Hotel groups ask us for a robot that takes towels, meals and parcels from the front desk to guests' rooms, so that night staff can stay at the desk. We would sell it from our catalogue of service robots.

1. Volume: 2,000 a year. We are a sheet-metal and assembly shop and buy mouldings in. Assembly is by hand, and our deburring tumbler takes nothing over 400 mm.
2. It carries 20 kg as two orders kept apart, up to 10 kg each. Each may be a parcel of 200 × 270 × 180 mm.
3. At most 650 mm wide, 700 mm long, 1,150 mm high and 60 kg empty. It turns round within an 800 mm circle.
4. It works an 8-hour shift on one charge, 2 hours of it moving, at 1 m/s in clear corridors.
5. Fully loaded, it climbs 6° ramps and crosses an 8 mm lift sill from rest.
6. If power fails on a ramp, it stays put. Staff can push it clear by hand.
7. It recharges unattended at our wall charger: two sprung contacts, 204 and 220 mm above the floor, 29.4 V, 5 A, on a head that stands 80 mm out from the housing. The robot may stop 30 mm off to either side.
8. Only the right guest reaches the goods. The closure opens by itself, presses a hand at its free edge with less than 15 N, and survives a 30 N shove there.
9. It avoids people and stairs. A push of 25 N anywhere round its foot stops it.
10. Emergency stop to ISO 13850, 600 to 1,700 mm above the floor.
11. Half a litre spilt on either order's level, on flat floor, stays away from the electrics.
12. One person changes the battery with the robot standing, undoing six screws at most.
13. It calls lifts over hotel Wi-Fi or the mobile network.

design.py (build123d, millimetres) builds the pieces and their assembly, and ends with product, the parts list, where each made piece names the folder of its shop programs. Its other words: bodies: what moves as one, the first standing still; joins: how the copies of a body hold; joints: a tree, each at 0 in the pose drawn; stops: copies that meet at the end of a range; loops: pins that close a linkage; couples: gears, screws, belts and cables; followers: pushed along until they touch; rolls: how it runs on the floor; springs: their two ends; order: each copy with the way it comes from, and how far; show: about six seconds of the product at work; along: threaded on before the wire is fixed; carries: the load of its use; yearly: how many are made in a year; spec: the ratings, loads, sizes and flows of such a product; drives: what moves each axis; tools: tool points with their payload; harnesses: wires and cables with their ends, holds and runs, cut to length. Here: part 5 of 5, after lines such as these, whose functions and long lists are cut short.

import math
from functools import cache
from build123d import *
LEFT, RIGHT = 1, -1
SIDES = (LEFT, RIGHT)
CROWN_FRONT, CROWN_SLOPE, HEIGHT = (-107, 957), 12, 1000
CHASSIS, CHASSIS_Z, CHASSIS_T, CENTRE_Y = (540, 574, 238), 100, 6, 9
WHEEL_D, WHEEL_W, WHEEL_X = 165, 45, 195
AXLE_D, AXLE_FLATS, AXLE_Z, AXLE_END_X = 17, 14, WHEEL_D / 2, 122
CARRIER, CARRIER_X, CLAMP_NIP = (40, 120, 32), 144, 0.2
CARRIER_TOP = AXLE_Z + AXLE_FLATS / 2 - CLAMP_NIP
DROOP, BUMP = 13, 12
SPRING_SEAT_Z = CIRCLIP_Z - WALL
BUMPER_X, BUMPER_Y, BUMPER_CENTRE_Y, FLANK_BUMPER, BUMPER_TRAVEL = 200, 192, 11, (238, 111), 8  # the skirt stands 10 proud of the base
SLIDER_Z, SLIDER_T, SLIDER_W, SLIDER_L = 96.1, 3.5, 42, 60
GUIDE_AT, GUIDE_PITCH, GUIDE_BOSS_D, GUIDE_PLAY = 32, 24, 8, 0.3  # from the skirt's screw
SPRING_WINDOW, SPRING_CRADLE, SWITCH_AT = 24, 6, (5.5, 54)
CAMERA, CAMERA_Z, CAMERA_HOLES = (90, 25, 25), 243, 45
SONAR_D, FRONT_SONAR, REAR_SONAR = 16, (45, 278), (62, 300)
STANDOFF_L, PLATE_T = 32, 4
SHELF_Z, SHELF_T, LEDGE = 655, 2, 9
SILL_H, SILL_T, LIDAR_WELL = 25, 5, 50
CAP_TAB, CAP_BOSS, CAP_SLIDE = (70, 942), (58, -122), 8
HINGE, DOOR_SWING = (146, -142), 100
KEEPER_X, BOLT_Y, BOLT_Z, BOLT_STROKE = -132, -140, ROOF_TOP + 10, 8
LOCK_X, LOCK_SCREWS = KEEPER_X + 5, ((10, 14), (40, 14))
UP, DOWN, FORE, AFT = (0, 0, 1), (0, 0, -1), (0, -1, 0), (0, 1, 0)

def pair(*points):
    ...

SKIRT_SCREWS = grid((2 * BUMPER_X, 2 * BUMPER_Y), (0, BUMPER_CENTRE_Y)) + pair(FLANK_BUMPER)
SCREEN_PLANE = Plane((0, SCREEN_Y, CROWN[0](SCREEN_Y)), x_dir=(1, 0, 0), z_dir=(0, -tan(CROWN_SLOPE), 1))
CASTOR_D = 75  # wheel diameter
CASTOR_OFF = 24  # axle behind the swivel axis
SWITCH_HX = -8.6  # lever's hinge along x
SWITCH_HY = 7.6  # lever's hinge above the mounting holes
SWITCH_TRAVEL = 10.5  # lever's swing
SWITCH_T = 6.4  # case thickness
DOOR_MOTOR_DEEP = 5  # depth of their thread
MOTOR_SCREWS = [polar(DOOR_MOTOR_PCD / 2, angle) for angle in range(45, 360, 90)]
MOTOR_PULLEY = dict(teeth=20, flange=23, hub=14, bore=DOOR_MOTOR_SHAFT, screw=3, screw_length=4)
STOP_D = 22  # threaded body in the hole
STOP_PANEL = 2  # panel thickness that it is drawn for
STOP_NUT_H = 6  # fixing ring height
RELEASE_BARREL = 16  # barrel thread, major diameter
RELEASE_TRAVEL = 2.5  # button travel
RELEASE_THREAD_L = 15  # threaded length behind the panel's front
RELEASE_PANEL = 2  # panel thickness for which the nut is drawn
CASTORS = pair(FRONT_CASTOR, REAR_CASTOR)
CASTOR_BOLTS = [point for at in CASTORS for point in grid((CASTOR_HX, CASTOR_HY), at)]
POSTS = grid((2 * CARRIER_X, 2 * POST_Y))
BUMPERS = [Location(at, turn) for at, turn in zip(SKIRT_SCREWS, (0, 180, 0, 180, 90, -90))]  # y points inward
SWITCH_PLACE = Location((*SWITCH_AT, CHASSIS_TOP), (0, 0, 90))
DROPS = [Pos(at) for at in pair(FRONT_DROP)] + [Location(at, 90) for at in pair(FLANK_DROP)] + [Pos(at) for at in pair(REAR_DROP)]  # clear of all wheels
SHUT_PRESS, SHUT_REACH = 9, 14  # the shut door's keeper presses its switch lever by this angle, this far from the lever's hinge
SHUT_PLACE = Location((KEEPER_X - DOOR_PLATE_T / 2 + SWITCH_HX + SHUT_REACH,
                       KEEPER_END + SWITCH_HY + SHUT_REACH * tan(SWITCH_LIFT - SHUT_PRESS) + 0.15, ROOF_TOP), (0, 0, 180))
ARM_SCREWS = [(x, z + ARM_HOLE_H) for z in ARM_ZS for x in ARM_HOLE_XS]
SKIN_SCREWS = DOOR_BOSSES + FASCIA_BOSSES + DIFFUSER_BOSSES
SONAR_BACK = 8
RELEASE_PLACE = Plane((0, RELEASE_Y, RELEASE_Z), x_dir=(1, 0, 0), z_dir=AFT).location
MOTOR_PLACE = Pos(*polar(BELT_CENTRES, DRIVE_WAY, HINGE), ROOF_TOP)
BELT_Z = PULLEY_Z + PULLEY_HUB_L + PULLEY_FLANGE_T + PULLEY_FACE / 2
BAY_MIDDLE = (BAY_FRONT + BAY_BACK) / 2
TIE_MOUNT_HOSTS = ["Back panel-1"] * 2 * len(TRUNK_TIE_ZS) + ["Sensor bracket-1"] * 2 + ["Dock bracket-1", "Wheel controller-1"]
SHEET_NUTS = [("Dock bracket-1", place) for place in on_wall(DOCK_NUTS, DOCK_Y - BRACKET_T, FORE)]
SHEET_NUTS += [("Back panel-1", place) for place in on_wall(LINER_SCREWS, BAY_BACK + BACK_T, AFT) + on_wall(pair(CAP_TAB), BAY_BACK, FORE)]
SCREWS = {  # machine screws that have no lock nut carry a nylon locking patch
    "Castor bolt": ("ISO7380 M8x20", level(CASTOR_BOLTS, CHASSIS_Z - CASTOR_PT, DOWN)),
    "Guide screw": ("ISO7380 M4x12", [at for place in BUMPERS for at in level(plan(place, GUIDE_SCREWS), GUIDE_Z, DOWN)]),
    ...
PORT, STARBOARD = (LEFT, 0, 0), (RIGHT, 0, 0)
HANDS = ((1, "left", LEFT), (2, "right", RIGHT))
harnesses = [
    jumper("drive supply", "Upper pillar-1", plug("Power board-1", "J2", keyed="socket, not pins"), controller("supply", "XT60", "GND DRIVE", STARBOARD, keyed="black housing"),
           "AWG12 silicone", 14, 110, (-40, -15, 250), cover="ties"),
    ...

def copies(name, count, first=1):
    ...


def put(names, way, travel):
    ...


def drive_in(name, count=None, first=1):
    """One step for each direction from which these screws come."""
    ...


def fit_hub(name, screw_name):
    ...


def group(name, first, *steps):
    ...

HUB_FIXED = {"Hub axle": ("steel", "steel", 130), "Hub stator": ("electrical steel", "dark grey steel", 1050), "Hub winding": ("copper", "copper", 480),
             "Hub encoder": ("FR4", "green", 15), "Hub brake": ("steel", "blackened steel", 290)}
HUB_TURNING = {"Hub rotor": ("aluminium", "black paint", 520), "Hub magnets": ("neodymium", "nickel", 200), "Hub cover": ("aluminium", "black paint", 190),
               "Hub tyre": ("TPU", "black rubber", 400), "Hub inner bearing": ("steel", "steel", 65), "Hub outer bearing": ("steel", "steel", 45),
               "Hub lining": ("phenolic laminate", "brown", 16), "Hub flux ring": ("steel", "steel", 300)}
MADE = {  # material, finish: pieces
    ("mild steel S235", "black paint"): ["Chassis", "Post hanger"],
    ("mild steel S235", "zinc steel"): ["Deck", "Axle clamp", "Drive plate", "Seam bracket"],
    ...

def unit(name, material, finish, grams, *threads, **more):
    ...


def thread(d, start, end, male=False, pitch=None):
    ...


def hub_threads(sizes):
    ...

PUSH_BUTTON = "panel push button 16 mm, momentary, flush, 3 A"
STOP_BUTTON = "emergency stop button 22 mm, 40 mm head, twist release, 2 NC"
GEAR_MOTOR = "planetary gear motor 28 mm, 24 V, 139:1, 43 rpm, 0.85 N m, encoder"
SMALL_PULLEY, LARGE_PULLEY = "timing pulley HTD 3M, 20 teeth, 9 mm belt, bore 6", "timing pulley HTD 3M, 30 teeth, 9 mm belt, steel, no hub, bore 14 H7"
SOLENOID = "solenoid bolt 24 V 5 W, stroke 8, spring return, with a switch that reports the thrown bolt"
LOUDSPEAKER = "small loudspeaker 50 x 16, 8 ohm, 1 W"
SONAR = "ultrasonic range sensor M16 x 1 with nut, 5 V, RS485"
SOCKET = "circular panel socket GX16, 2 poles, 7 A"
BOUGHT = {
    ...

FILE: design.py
    "Depth camera": unit("stereo depth camera 90 x 25 x 25, field 87 by 58 degrees, USB 5 V 3 W", "aluminium", "dark grey paint", 75,
                         *[thread(3, (x, CAMERA[1] / 2, 0), (x, CAMERA[1] / 2 - 5, 0)) for x, _ in pair((CAMERA_HOLES / 2, 0))],
                         *[thread(3, (x, 0, -CAMERA[2] / 2), (x, 0, 5 - CAMERA[2] / 2)) for x, _ in pair((CAMERA_HOLES / 2, 0))]),
    "Sonar": unit(SONAR, "ABS", "black plastic", 15, thread(SONAR_D, (0, 0, 0), (0, 0, -SONAR_BACK), True, 1)),
    "Sonar nut": unit(SONAR, "PA6", "black plastic", 0.5, thread(SONAR_D, (0, 0, 0), (0, 0, -4), False, 1)),
    "Drop sensor": unit("infrared drop sensor 5 V", "ABS", "black plastic", 6),
    "Power switch": unit("round rocker switch, hole 20, on-off, 10 A 250 V", "PA6", "black plastic", 6),
    "Charge socket": unit(SOCKET, "zinc", "nickel", 10, thread(16, (0, 0, 0), (0, 0, -9), True, 1)),

    "Socket nut": unit(SOCKET, "brass", "nickel", 3, thread(16, (0, 0, 0), (0, 0, -3), False, 1)),
    "Fan": unit("axial fan 60 x 60 x 15, 12 V 1.6 W, 28 m3/h", "PBT", "black plastic", 41),
    "Deck grommet": unit("rubber grommet for a 30 mm hole, 30 x 24, 3 mm panel", "rubber", "black rubber", 4, flexible=True),
    "Floor grommet": unit("rubber grommet for a 30 mm hole, 30 x 24, 4 mm panel", "rubber", "black rubber", 4, flexible=True),
    "Scanner cap": unit("domed blind rubber grommet for a 50 mm hole, 4 mm panel", "rubber", "black rubber", 7, flexible=True),
    "Vent membrane": unit("self-adhesive vent membrane 39 x 32, watertight, on a polyester carrier", "PET", "black plastic", 0.2, flexible=True),
    "Tie mount": unit("self-adhesive cable tie mount 19 x 19", "PA6", "white plastic", 0.7),
    "Slot standoff": unit("hexagon standoff M6 x 32, female-female, 10 across flats, steel", "steel", "blackened steel", 16, thread(6, (0, 0, 0), (0, 0, STANDOFF_L))),
    "Slot nut": unit("T-slot nut for profile, slot 6, M4, drop-in with sprung ball, steel", "steel", "zinc steel", 4.4, thread(4, (0, 0, 0.9), (0, 0, -3.6))),
    "Door gearbox": unit(GEAR_MOTOR, "steel", "steel", 110, *[thread(3, (x, y, 0), (x, y, -DOOR_MOTOR_DEEP)) for x, y in MOTOR_SCREWS]),
    "Door motor": unit(GEAR_MOTOR, "nickel steel", "nickel", 75),
    "Motor encoder": unit(GEAR_MOTOR, "ABS", "black plastic", 8),
    "Motor shaft": unit(GEAR_MOTOR, "steel", "steel", 7),
    "Motor pulley": unit(SMALL_PULLEY, "aluminium", "aluminium", 10.6, *hub_threads(MOTOR_PULLEY)),
    "Motor set screw": {"bought": "ISO4026 M3x4"},
    "Door pulley": unit(LARGE_PULLEY, "steel", "blackened steel", 44),
    "Pulley bush": unit("wrapped composite bush 12 x 14 x 10", "mild steel strip with sintered bronze and PTFE lining", "tin-plated steel", 3.06),
    "Disc spring": unit("disc spring DIN 2093 C, 25 x 12.2 x 0.7, squeezed from 1.6 to 1.2 high, 480 N", "spring steel 51CrV4", "phosphated, dark grey", 2.05),
    "Slip nut": {"bought": "ISO4035 M12x1"},
    "Door set screw": {"bought": "ISO4026 M4x8"},
    "Door belt": unit("timing belt round-tooth 3 mm, 9 wide, endless, 300 long, 100 teeth", "rubber", "black rubber", 6, flexible=True),
    "Lock case": unit(SOLENOID, "steel", "zinc steel", 85),
    "Lock bolt": unit(SOLENOID, "steel", "steel", 14),
    "Antenna": unit("adhesive antenna for 4G and Wi-Fi, with coaxial lead", "ABS", "black plastic", 18),
    "Speaker": unit(LOUDSPEAKER, "zinc steel", "zinc steel", 35.7),
    "Speaker cone": unit(LOUDSPEAKER, "paper", "black", 0.5, flexible=True),
    "Speaker gasket": unit(LOUDSPEAKER, "card", "grey", 0.38),
    "Speaker terminals": unit(LOUDSPEAKER, "FR4", "green", 0.1),
    "Touch panel": unit("10.1 inch Android touch display with 4G, Wi-Fi and microphone, 12 V 12 W", "glass", "#1a2140 plastic", 750),
    "Stop body": unit(STOP_BUTTON, "PA6", "black plastic", 14, thread(STOP_D, (0, 0, -13), (0, 0, -0.5), True, 1.5)),
    "Stop head": unit(STOP_BUTTON, "PA6", "red plastic", 14),
    "Stop nut": unit(STOP_BUTTON, "PA6", "grey plastic", 4, thread(STOP_D, (0, 0, -STOP_PANEL - STOP_NUT_H), (0, 0, -STOP_PANEL), False, 1.5)),
    "Stop contacts": unit(STOP_BUTTON, "PA6", "grey plastic", 28),
    "Release switch": unit(PUSH_BUTTON, "stainless steel", "stainless steel", 13.7, thread(RELEASE_BARREL, (0, 0, 0), (0, 0, -RELEASE_THREAD_L), True, 1)),
    "Release button": unit(PUSH_BUTTON, "stainless steel", "stainless steel", 2.3),
    "Release nut": unit(PUSH_BUTTON, "brass", "nickel", 2.4, thread(RELEASE_BARREL, (0, 0, -RELEASE_PANEL), (0, 0, -RELEASE_PANEL - 3), False, 1)),
    **{name: {"bought": size} for name, (size, _) in SCREWS.items()},
}

CORNER_NAMES = ("front left", "rear left", "front right", "rear right")
SLIDER_NAMES = (*CORNER_NAMES, "left flank", "right flank")
bodies = {
    "chassis": ["Chassis-1"],
    "bumper": ["Bumper skirt-1", *copies("Skirt insert", len(BUMPERS)), *copies("Skirt screw", len(BUMPERS))],
    "door": ["Door shaft-1", "Stop lever-1", "Door plate-1", "Door pan-1", "Door strip-1", "Door skin-1", "Fascia-1", "Door diffuser-1", "Oval window-1", "Door pulley-1",
             "Slip hub-1", *copies("Slip lining", 2), "Pulley bush-1", "Pressure plate-1", "Disc spring-1", "Slip nut-1",
             *copies("Door set screw", 2), *copies("Door arm", 2), *copies("Arm screw", len(ARM_SCREWS)), *copies("Skin screw", len(SKIN_SCREWS))],
    "door motor": ["Motor shaft-1", "Motor pulley-1", *copies("Motor set screw", 2)],
    "bolt": ["Lock bolt-1"],
    "door switch lever": ["Door switch lever-1"],
    "release button": ["Release button-1"],
}
joints = [
    {"name": "bumper", "type": "slide", "on": "chassis", "moves": "front left slider", "at": [*SKIRT_SCREWS[0], SLIDER_Z], "axis": AFT, "range": [-BUMPER_TRAVEL, BUMPER_TRAVEL]},
    {"name": "bumper sideways", "type": "slide", "on": "front left slider", "moves": "bumper", "at": [*SKIRT_SCREWS[0], SLIDER_Z], "axis": PORT,
     "range": [-BUMPER_TRAVEL, BUMPER_TRAVEL]},
    {"name": "bolt", "type": "slide", "on": "chassis", "moves": "bolt", "at": [LOCK_X, BOLT_Y, BOLT_Z], "axis": [1, 0, 0], "range": [0, BOLT_STROKE]},
    {"name": "door", "type": "hinge", "on": "chassis", "moves": "door", "at": [*HINGE, BELT_Z], "axis": UP, "range": [0, DOOR_SWING], "after": {"bolt": BOLT_STROKE}},
    {"name": "door motor", "type": "hinge", "on": "chassis", "moves": "door motor", "at": MOTOR_PLACE.position, "axis": UP},
    {"name": "door switch", "type": "hinge", "on": "chassis", "moves": "door switch lever", "at": (SHUT_PLACE * Pos(SWITCH_HX, SWITCH_HY, SWITCH_T / 2)).position,
     "axis": DOWN, "range": [-SHUT_PRESS, SWITCH_TRAVEL - SHUT_PRESS]},
    {"name": "brake release", "type": "slide", "on": "chassis", "moves": "release button", "at": RELEASE_PLACE.position, "axis": FORE, "range": [0, RELEASE_TRAVEL]},
]
stops = [{"joint": "bumper", "at": side * BUMPER_TRAVEL, "between": ["Bumper slider-1", "Bumper guide-1"]} for side in SIDES]
stops += [{"joint": "bumper sideways", "at": side * BUMPER_TRAVEL, "between": ["Skirt screw-1", "Bumper slider-1"]} for side in SIDES]
stops += [{"joint": "bolt", "at": at, "between": ["Lock bolt-1", "Lock case-1"]} for at in (0, BOLT_STROKE)]
stops += [{"joint": "brake release", "at": RELEASE_TRAVEL, "between": ["Release button-1", "Release switch-1"]}]
stops += [{"joint": "door", "at": DOOR_SWING, "between": ["Stop lever-1", "Door stop screw-1"]}]
springs = [{"copy": f"Bumper spring-{k}", "window": True,
            "from": ["chassis", (place * Pos(0, GUIDE_AT - SPRING_WINDOW / 2, SLIDER_Z + SLIDER_T / 2)).position],
            "to": [f"{name} slider", (place * Pos(0, GUIDE_AT + SPRING_WINDOW / 2, SLIDER_Z + SLIDER_T / 2)).position]}
           for k, (name, place) in enumerate(zip(SLIDER_NAMES, BUMPERS), 1)]
# The door pulley turns with the door up to the motor's peak; a hand that forces or slams the door makes it slip on its hub, which spares gearbox and belt.
# The door always closes until the shut switch reports, and that zeroes the encoder again after a slip.
# The wheel controller limits the robot to 1.2 m/s. It creeps at 0.1 m/s, or at 0.05 down a ramp,
# and brakes at 2 m/s2, or at 1 down a ramp, in its quick stop too.
drives = [{"joint": "door", "by": ["Door motor-1", "Motor shaft-1"], "rated": 1.2, "peak": 1.6, "speed": 40, "brake": False},
          {"joint": "bolt", "by": ["Lock case-1", "Lock bolt-1"], "rated": 2, "peak": 4, "speed": 80, "brake": False}]
joins = [
    *[[f"Battery pad-{k}", f"Battery strap-{k}", "glue"] for k in (1, 2)], *[[name, "Liner-1", "glue"] for name in copies("Door buffer", 2)],
    ["Shelf-1", "Liner-1", "glue"], ["Spill tray-1", "Liner-1", "rests"], ["Spill tray-2", "Shelf-1", "rests"], ["Bay sill-1", "Liner-1", "glue"],
    ["Hinge bush-1", "Floor plate-1", "press"], ["Hinge bush-2", "Roof plate-1", "press"], ["Power switch-1", "Contact block-1", "snap"],
    ["Door pan-1", "Door plate-1", "weld"], ["Door strip-1", "Door pan-1", "glue"], ["Oval window-1", "Door diffuser-1", "glue"], ["Brow window-1", "Depth camera-2", "glue"],
    ["Touch panel-1", "Top cap-1", "glue"], ["Top disc-1", "Top cap-1", "glue"], ["Cap window-1", "Top cap-1", "glue"], ["Vent membrane-1", "Top cap-1", "glue"],
    *[[name, "Door shaft-1", "weld"] for name in (*copies("Door arm", 2), "Stop lever-1")], ["Pulley bush-1", "Door pulley-1", "press"],
    *[[name, "Contact block-1", "glue"] for name in copies("Contact bar", 2)],
    *[[name, "Back panel-1", "press"] for name in copies("Shell standoff", 4)], *[[f"Tie mount-{k}", host, "glue"] for k, host in enumerate(TIE_MOUNT_HOSTS, 1)],
    *[[name, "Front base shell-1", "glue"] for name in ("Sensor panel-1", "Left base lens-1", "Right base lens-1")],
    *[[name, "Deck-1", "press"] for name in copies("Board standoff", 8)], *[[name, "Roof plate-1", "press"] for name in copies("Board standoff", 4, 9)],
    *[[f"Sheet nut-{k}", host, "press"] for k, (host, _) in enumerate(SHEET_NUTS, 1)],
    *[[name, "Top cap-1", "press"] for name in copies("Cap insert", 2)], *[[name, "Bumper skirt-1", "press"] for name in copies("Skirt insert", len(BUMPERS))],
    *[[name, f"{half} base shell-1", "press"] for half, first in (("Front", 1), ("Rear", 5)) for name in copies("Shell insert", 4, first)],
    *[[f"Stop washer-{k + 4 * upper}", f"Post-{k}", "press"] for k in range(1, 5) for upper in (0, 1)],
]
wheel_steps, side_steps = [], []
for k, hand, side in HANDS:
    name, first, out, inward = hand.capitalize(), 2 * k - 1, (side, 0, 0), (-side, 0, 0)
    bushes, grilles = copies("Carrier bush", 2, first), {f"Left grille-{k}": (0, -side, 0), f"Right grille-{k}": (0, side, 0)}
    shell, pod = f"{name} side shell-1", f"{name} pod-1"
    bodies[f"{hand} carrier"] = [f"Carrier-{k}", f"Axle clamp-{k}", *bushes, *copies("Bush screw", 4, 4 * k - 3), *copies("Clamp screw", 4, 4 * k - 3),
                                 *[f"{part}-{k}" for part in HUB_FIXED]]
    bodies[f"{hand} wheel"] = [f"{part}-{k}" for part in HUB_TURNING]
    joints += [{"name": f"{hand} suspension", "type": "slide", "on": "chassis", "moves": f"{hand} carrier", "at": [side * CARRIER_X, 0, AXLE_Z], "axis": UP, "range": [-DROOP, BUMP]},
               {"name": f"{hand} wheel", "type": "hinge", "on": f"{hand} carrier", "moves": f"{hand} wheel", "at": [side * WHEEL_X, 0, AXLE_Z], "axis": [1, 0, 0]}]
    stops += [{"joint": f"{hand} suspension", "at": -DROOP, "between": [bushes[0], f"Stop washer-{first}"]},
              {"joint": f"{hand} suspension", "at": BUMP, "between": [bushes[0], f"Stop washer-{first + 4}"]}]
    springs += [{"copy": f"Wheel spring-{n}", "from": ["chassis", [*POSTS[n - 1], SPRING_SEAT_Z]], "to": [f"{hand} carrier", [*POSTS[n - 1], CARRIER_TOP]]} for n in (first, first + 1)]
    drives += [{"joint": f"{hand} wheel", "by": [f"Hub stator-{k}", f"Hub rotor-{k}"], "rated": 8, "peak": 15, "speed": 830, "brake": True}]
    joins += [[f"Short strip-{k}", "Sensor bracket-1", "glue"], [f"Antenna-{k}", "Roof plate-1", "glue"], [f"Pod lens-{k}", pod, "glue"], *[[grille, pod, "glue"] for grille in grilles],
              *[[part, shell, "glue"] for part in (f"Short strip-{k + 2}", f"Speaker gasket-{k}", f"{name} diffuser-1")]]
    wheel_steps += [group(f"{hand} wheel unit", f"Carrier-{k}", put(bushes, DOWN, 60), *drive_in("Bush screw", 4, 4 * k - 3),
                          put([f"{part}-{k}" for part in HUB_FIXED | HUB_TURNING], UP, 30),
                          put(f"Axle clamp-{k}", UP, 10), *drive_in("Clamp screw", 4, 4 * k - 3)),
                    put(f"@{hand} wheel unit", UP, 130)]
    side_steps += [group(f"{hand} side", shell, put(f"Short strip-{k + 2}", out, 10), put([f"Speaker{part}-{k}" for part in ("", " cone", " gasket", " terminals")], inward, 20),
                         put(pod, out, 20), *drive_in("Pod screw", 3, 3 * k - 2),
                         put(f"Pod lens-{k}", out, 20), *[put(grille, way, 20) for grille, way in grilles.items()]),
                   {"put": [f"@{hand} side"], "path": [[0, 0, 1], [side * 240, 0, 0]]}, put(f"Band strip-{k}", out, 20),
                   {"put": [f"Shell foot screw-{k}"], "path": [[0, 0, 15], [-side * 40, 0, 0], [0, 150, 0]]}]
for k, (name, (x, y)) in enumerate(zip(CORNER_NAMES, CASTORS), 1):
    bodies[f"{name} fork"], bodies[f"{name} castor"] = [f"Castor fork-{k}"], [f"Castor wheel-{k}"]
    joints += [{"name": f"{name} swivel", "type": "hinge", "on": "chassis", "moves": f"{name} fork", "at": [x, y, CHASSIS_Z], "axis": UP},
               {"name": f"{name} castor", "type": "hinge", "on": f"{name} fork", "moves": f"{name} castor", "at": [x, y + CASTOR_OFF, CASTOR_D / 2], "axis": [1, 0, 0]}]
loops = []
for k, (name, place) in enumerate(zip(SLIDER_NAMES, BUMPERS), 1):
    bodies[f"{name} slider"], bodies[f"{name} lever"], pin = [f"Bumper slider-{k}"], [f"Switch lever-{k}"], Plane(place).offset(SLIDER_Z)
    if k > 1:
        joints += [{"name": f"{name} slider", "type": "slide", "on": "chassis", "moves": f"{name} slider", "at": pin.origin, "axis": pin.y_dir,
                    "range": [-BUMPER_TRAVEL, BUMPER_TRAVEL]}]
        stops += [{"joint": f"{name} slider", "at": side * BUMPER_TRAVEL, "between": [f"Bumper slider-{k}", f"Bumper guide-{k}"]} for side in SIDES]
        loops += [{"between": [f"{name} slider", "bumper"], "type": "slot", "at": pin.origin, "axis": UP, "along": pin.x_dir}]
    joints += [{"name": f"{name} switch", "type": "hinge", "on": "chassis", "moves": f"{name} lever",
                "at": (place * SWITCH_PLACE * Pos(SWITCH_HX, SWITCH_HY, SWITCH_T / 2)).position, "axis": DOWN, "range": [0, SWITCH_TRAVEL]}]

order = [
    {"put": ["Chassis-1"]},
    put(copies("Post hanger", 2), DOWN, 20), put(copies("Lower pillar", 4), UP, 10), *drive_in("Pillar foot screw"), put(copies("Pillar stud", 4), UP, 20),
    *[put([f"Castor plate-{k}", f"Castor fork-{k}", f"Castor wheel-{k}"], DOWN, 20) for k in range(1, 5)],
    *[{"put": [f"Castor bolt-{k + 1}" for k, (x, _) in enumerate(CASTOR_BOLTS) if side * (x - CASTORS[k // 4][0]) > 0],
       "path": [[0, 0, -25], [side * 15, 0, 0], [0, 0, -80]]} for side in SIDES],
    put(copies("Castor nut", 16), UP, 16),
    *[put(copies(f"Bumper {part}", len(BUMPERS)), DOWN, 20) for part in ("slider", "spring", "guide")], *drive_in("Guide screw"),
    *[put([f"Bumper switch-{k}", f"Switch terminals-{k}", f"Switch lever-{k}"], UP, 15) for k in range(1, len(BUMPERS) + 1)], *drive_in("Switch screw"),
    put(copies("Drop sensor", len(DROPS)), UP, 10), *drive_in("Drop sensor screw"),
    put(copies("Stop washer", 4), UP, 80), *wheel_steps, put(copies("Wheel spring", 4), UP, 90),
    *[step for k in range(1, 5) for step in (group(f"post {k}", f"Post-{k}", put(f"Post circlip-{k}", UP, 10), put(f"Spring cap-{k}", DOWN, 140),
                                                   put(f"Stop washer-{k + 4}", DOWN, 100)), put(f"@post {k}", UP, 140))],
    *drive_in("Post foot screw"),  # each takes five turns before its spring bears, and then draws the post down
    group("front strap", "Battery strap-1", put("Battery pad-1", DOWN, 60)), put("@front strap", UP, 70), *drive_in("Strap screw", 2),
    group("deck", "Deck-1", put(copies("Board standoff", 8), DOWN, 12)), put("@deck", UP, 30), *drive_in("Post head screw"),
    put("Wheel controller-1", UP, 20), *drive_in("Controller screw"), put("Tie mount-12", UP, 10),
    put(["Power board-1", "Motion board-1"], UP, 30), *drive_in("Base board screw"),
    put(copies("Upper pillar", 4), UP, 20),
    group("sensors", "Sensor bracket-1", put("Laser scanner-1", UP, 10), *drive_in("Laser screw"), put("Depth camera-1", FORE, 10), *drive_in("Base camera screw"),
          put(copies("Sonar", 2), FORE, 15), put(copies("Sonar nut", 2), AFT, 10), put(copies("Short strip", 2), FORE, 10), put(copies("Tie mount", 2, 9), AFT, 10)),
    group("contacts", "Contact block-1", put(copies("Contact bar", 2), AFT, 25), put(["Power switch-1", "Charge socket-1"], AFT, 30), put("Socket nut-1", FORE, 55)),
    group("dock side", "Dock bracket-1", put(copies("Sheet nut", 8), FORE, 5),
          put("@contacts", AFT, 10), *drive_in("Block screw"), put("Fan-1", AFT, 60), *drive_in("Fan screw"),
          put(copies("Sonar", 2, 3), AFT, 30), put(copies("Sonar nut", 2, 3), FORE, 10), put("Tie mount-11", FORE, 10)),
    put("@sensors", UP, 240), put("@dock side", UP, 240), *drive_in("Bracket screw"),
    group("laser deck", "Laser deck-1", put(copies("Slot standoff", 6), UP, 10), *drive_in("Standoff foot screw"), put("Computer-1", DOWN, 10), *drive_in("Computer screw"),
          put(copies("Deck grommet", 2), UP, 10), put(copies("Seam bracket", 2), DOWN, 10), *drive_in("Seam bracket screw")),
    put("@laser deck", UP, 100), *drive_in("Pillar head screw"),
    group("back panel", "Back panel-1", put(copies("Shell standoff", 4), FORE, 15), put(copies("Sheet nut", 4, 9), AFT, 5),
          put(copies("Sheet nut", 2, 13), FORE, 5), put(copies("Tie mount", 8), AFT, 10)),
    group("frame", "Floor plate-1", put("Hinge bush-1", UP, 10), put([*copies("Floor grommet", 2), "Scanner cap-1"], UP, 10),
          put(copies("Bay angle", 2), UP, 10), *drive_in("Angle screw"), *drive_in("Door stop screw"), put("Door stop nut-1", DOWN, 15),
          put(copies("Upright", 4), UP, 10), *drive_in("Upright foot screw"), *[put(name, UP, 440) for name in copies("Slot nut", 10)],
          put("@back panel", AFT, 60), *drive_in("Back panel screw")),
    put("@frame", UP, 30), *drive_in("Standoff head screw"),
    put("Liner-1", FORE, 400), *drive_in("Liner screw"), put(copies("Fork screw", 2), UP, 10), put(copies("Door buffer", 2), FORE, 10), {"put": ["Shelf-1"], "path": [[0, 0, 5], [0, -340, 0]]},
    put("Bay sill-1", FORE, 10), {"put": copies("Spill tray", 2), "path": [[0, 0, SILL_H + 2], [0, -340, 0]]},
    group("hinge", "Door shaft-1", put("Door arm-1", DOWN, 50), put("Door arm-2", UP, 50), put("Stop lever-1", DOWN, 15)),
    group("leaf", "Door plate-1", put("Door pan-1", FORE, 10)),
    group("door", "@hinge", put("@leaf", FORE, 50), *drive_in("Arm screw"), put("Door strip-1", FORE, 10), put("Door skin-1", FORE, 30), put("Door diffuser-1", FORE, 30),
          put("Fascia-1", FORE, 30), *drive_in("Skin screw"), put("Oval window-1", FORE, 10)),
    {"put": ["@door"], "turn": {"at": [*HINGE, BELT_Z], "axis": UP, "angle": 15}, "path": [[0, 0, 6], [400, 0, 0]]},
    group("roof", "Roof plate-1", put(copies("Board standoff", 4, 9), DOWN, 12), put("Hinge bush-2", DOWN, 10),
          put("Depth camera-2", UP, 10), *drive_in("Brow camera screw"), put("Brow window-1", FORE, 10)),
    put("@roof", UP, 60), *drive_in("Upright head screw"),
    {"put": ["Lock case-1", "Lock bolt-1"], "path": [[BOLT_STROKE, 0, 0], [0, 0, 30]]}, *drive_in("Lock screw"),
    {"put": ["Door switch-1", "Door switch terminals-1", "Door switch lever-1"], "path": [[0, 4, 0], [0, 0, 30]]}, *drive_in("Door switch screw"),
    group("door drive", "Drive plate-1", put(["Door gearbox-1", "Door motor-1", "Motor encoder-1", "Motor shaft-1"], DOWN, 20),
          *drive_in("Motor screw"), *fit_hub("Motor pulley-1", "Motor set screw")),
    group("bushed pulley", "Door pulley-1", put("Pulley bush-1", UP, 15)),
    group("slip clutch", "Slip hub-1",
          *[put(name, UP, 30) for name in ("Slip lining-1", "@bushed pulley", "Slip lining-2", "Pressure plate-1", "Disc spring-1", "Slip nut-1")]),
    put("@door drive", UP, 100), *fit_hub("@slip clutch", "Door set screw"),
    {"put": ["Door belt-1"], "in_place": "threaded"}, *drive_in("Drive plate screw"),
    put("Door board-1", UP, 20), *drive_in("Door board screw"), put(copies("Antenna", 2), UP, 20),
    group("skirt", "Bumper skirt-1", put(copies("Skirt insert", len(BUMPERS)), UP, 12)), put("@skirt", DOWN, 110), put(copies("Skirt screw", len(BUMPERS)), UP, 18),
    *side_steps, *drive_in("Band screw"), put(copies("Side tab screw", 2), UP, 12),
    put("Left diffuser-1", (LEFT, 0, 0), 50), put("Right diffuser-1", (RIGHT, 0, 0), 50),
    group("cap", "Top cap-1", put(copies("Cap insert", 2), DOWN, 12), put(copies("Cap front screw", 2), DOWN, 10), put("Cap window-1", UP, 10),
          put("Vent membrane-1", DOWN, 50)),
    # With the rear shell off, the cap comes off while the door is locked, and the bolt can be pushed back by hand.
    {"put": ["@cap"], "path": [[0, CAP_SLIDE, 0], [0, 0, 90]]}, *drive_in("Cap screw"),
    put("Top disc-1", UP, 10), put("Touch panel-1", SCREEN_PLANE.z_dir, 50),
    group("back", "Rear shell-1", put(["Release switch-1", "Release button-1"], AFT, 40), put("Release nut-1", FORE, 40),
          put(["Stop body-1", "Stop head-1"], AFT, 30), put("Stop nut-1", FORE, 30), put("Stop contacts-1", FORE, 20)),
    put("@back", AFT, 80), *drive_in("Rear shell screw"),
    # From here on the robot stands on its wheels: two screws free both base shells, and two more the pack.
    put("Battery-1", AFT, 360), group("rear strap", "Battery strap-2", put("Battery pad-2", DOWN, 60)), put("@rear strap", AFT, 80), *drive_in("Strap screw", 2, 3),
    group("base front", "Front base shell-1", put(copies("Shell insert", 4), DOWN, 12), put(copies("Shell stud", 4), DOWN, 10),
          *[put(name, FORE, 30) for name in ("Sensor panel-1", "Left base lens-1", "Right base lens-1")]),
    group("base rear", "Rear base shell-1", put(copies("Shell insert", 4, 5), DOWN, 12), put(copies("Shell stud", 4, 5), DOWN, 10)),
    put("@base front", FORE, 320), put("@base rear", AFT, 320), *drive_in("Base shell screw"),
]

product = {
    "name": "Hotel delivery robot",
    "yearly": 2000,
    "pieces": {name: {"folder": name.lower().replace(" ", "_"), "material": material, "finish": finish}
               for (material, finish), names in MADE.items() for name in names} | BOUGHT,
    "bodies": bodies, "joins": joins, "joints": joints, "stops": stops, "loops": loops, "springs": springs, "drives": drives, "order": order,
    "harnesses": harnesses,
    "couples": [{"follows": "door motor", "drive": "door", "between": ["Motor pulley-1", "Door pulley-1"], "belt": "Door belt-1"}],
    "followers": [{"joint": f"{name} switch", "between": [f"Switch lever-{k}", f"Bumper slider-{k}"], "toward": -1} for k, name in enumerate(SLIDER_NAMES, 1)]
    + [{"joint": "door switch", "between": ["Door switch lever-1", "Door plate-1"], "toward": -1}],
    "rolls": {"along": FORE, "wheels": [[f"{hand} wheel", f"Hub tyre-{k}"] for k, hand, _ in HANDS]
              + [[f"{name} castor", f"Castor wheel-{k}"] for k, name in enumerate(CORNER_NAMES, 1)]},
    "tools": [{"on": "Liner-1", "at": [0, BAY_MIDDLE, SHELF_Z], "payload_kg": 20}],
    "carries": [{"on": ["Shelf-1"], "newtons": 100}, {"on": ["Spill tray-1"], "newtons": 100}],
    "show": [{"light": True, "seconds": 0.3}, {"move": {"roll": 600}, "seconds": 1.6}, {"move": {"bolt": BOLT_STROKE}, "seconds": 0.2},
             {"move": {"door": DOOR_SWING}, "seconds": 2.5}, {"move": {"door": 0}, "seconds": 2.5}, {"move": {"bolt": 0}, "seconds": 0.2},
             {"move": {"roll": 0}, "seconds": 1.6},
             *[{"move": {joint: push}, "seconds": 0.2} for joint in ("bumper", "bumper sideways") for push in (BUMPER_TRAVEL, 0)]],
    "spec": {"size": [578, 617, HEIGHT], "grams": 51000, "volts": 25.9, "watts": 320, "run_hours": 8},
}
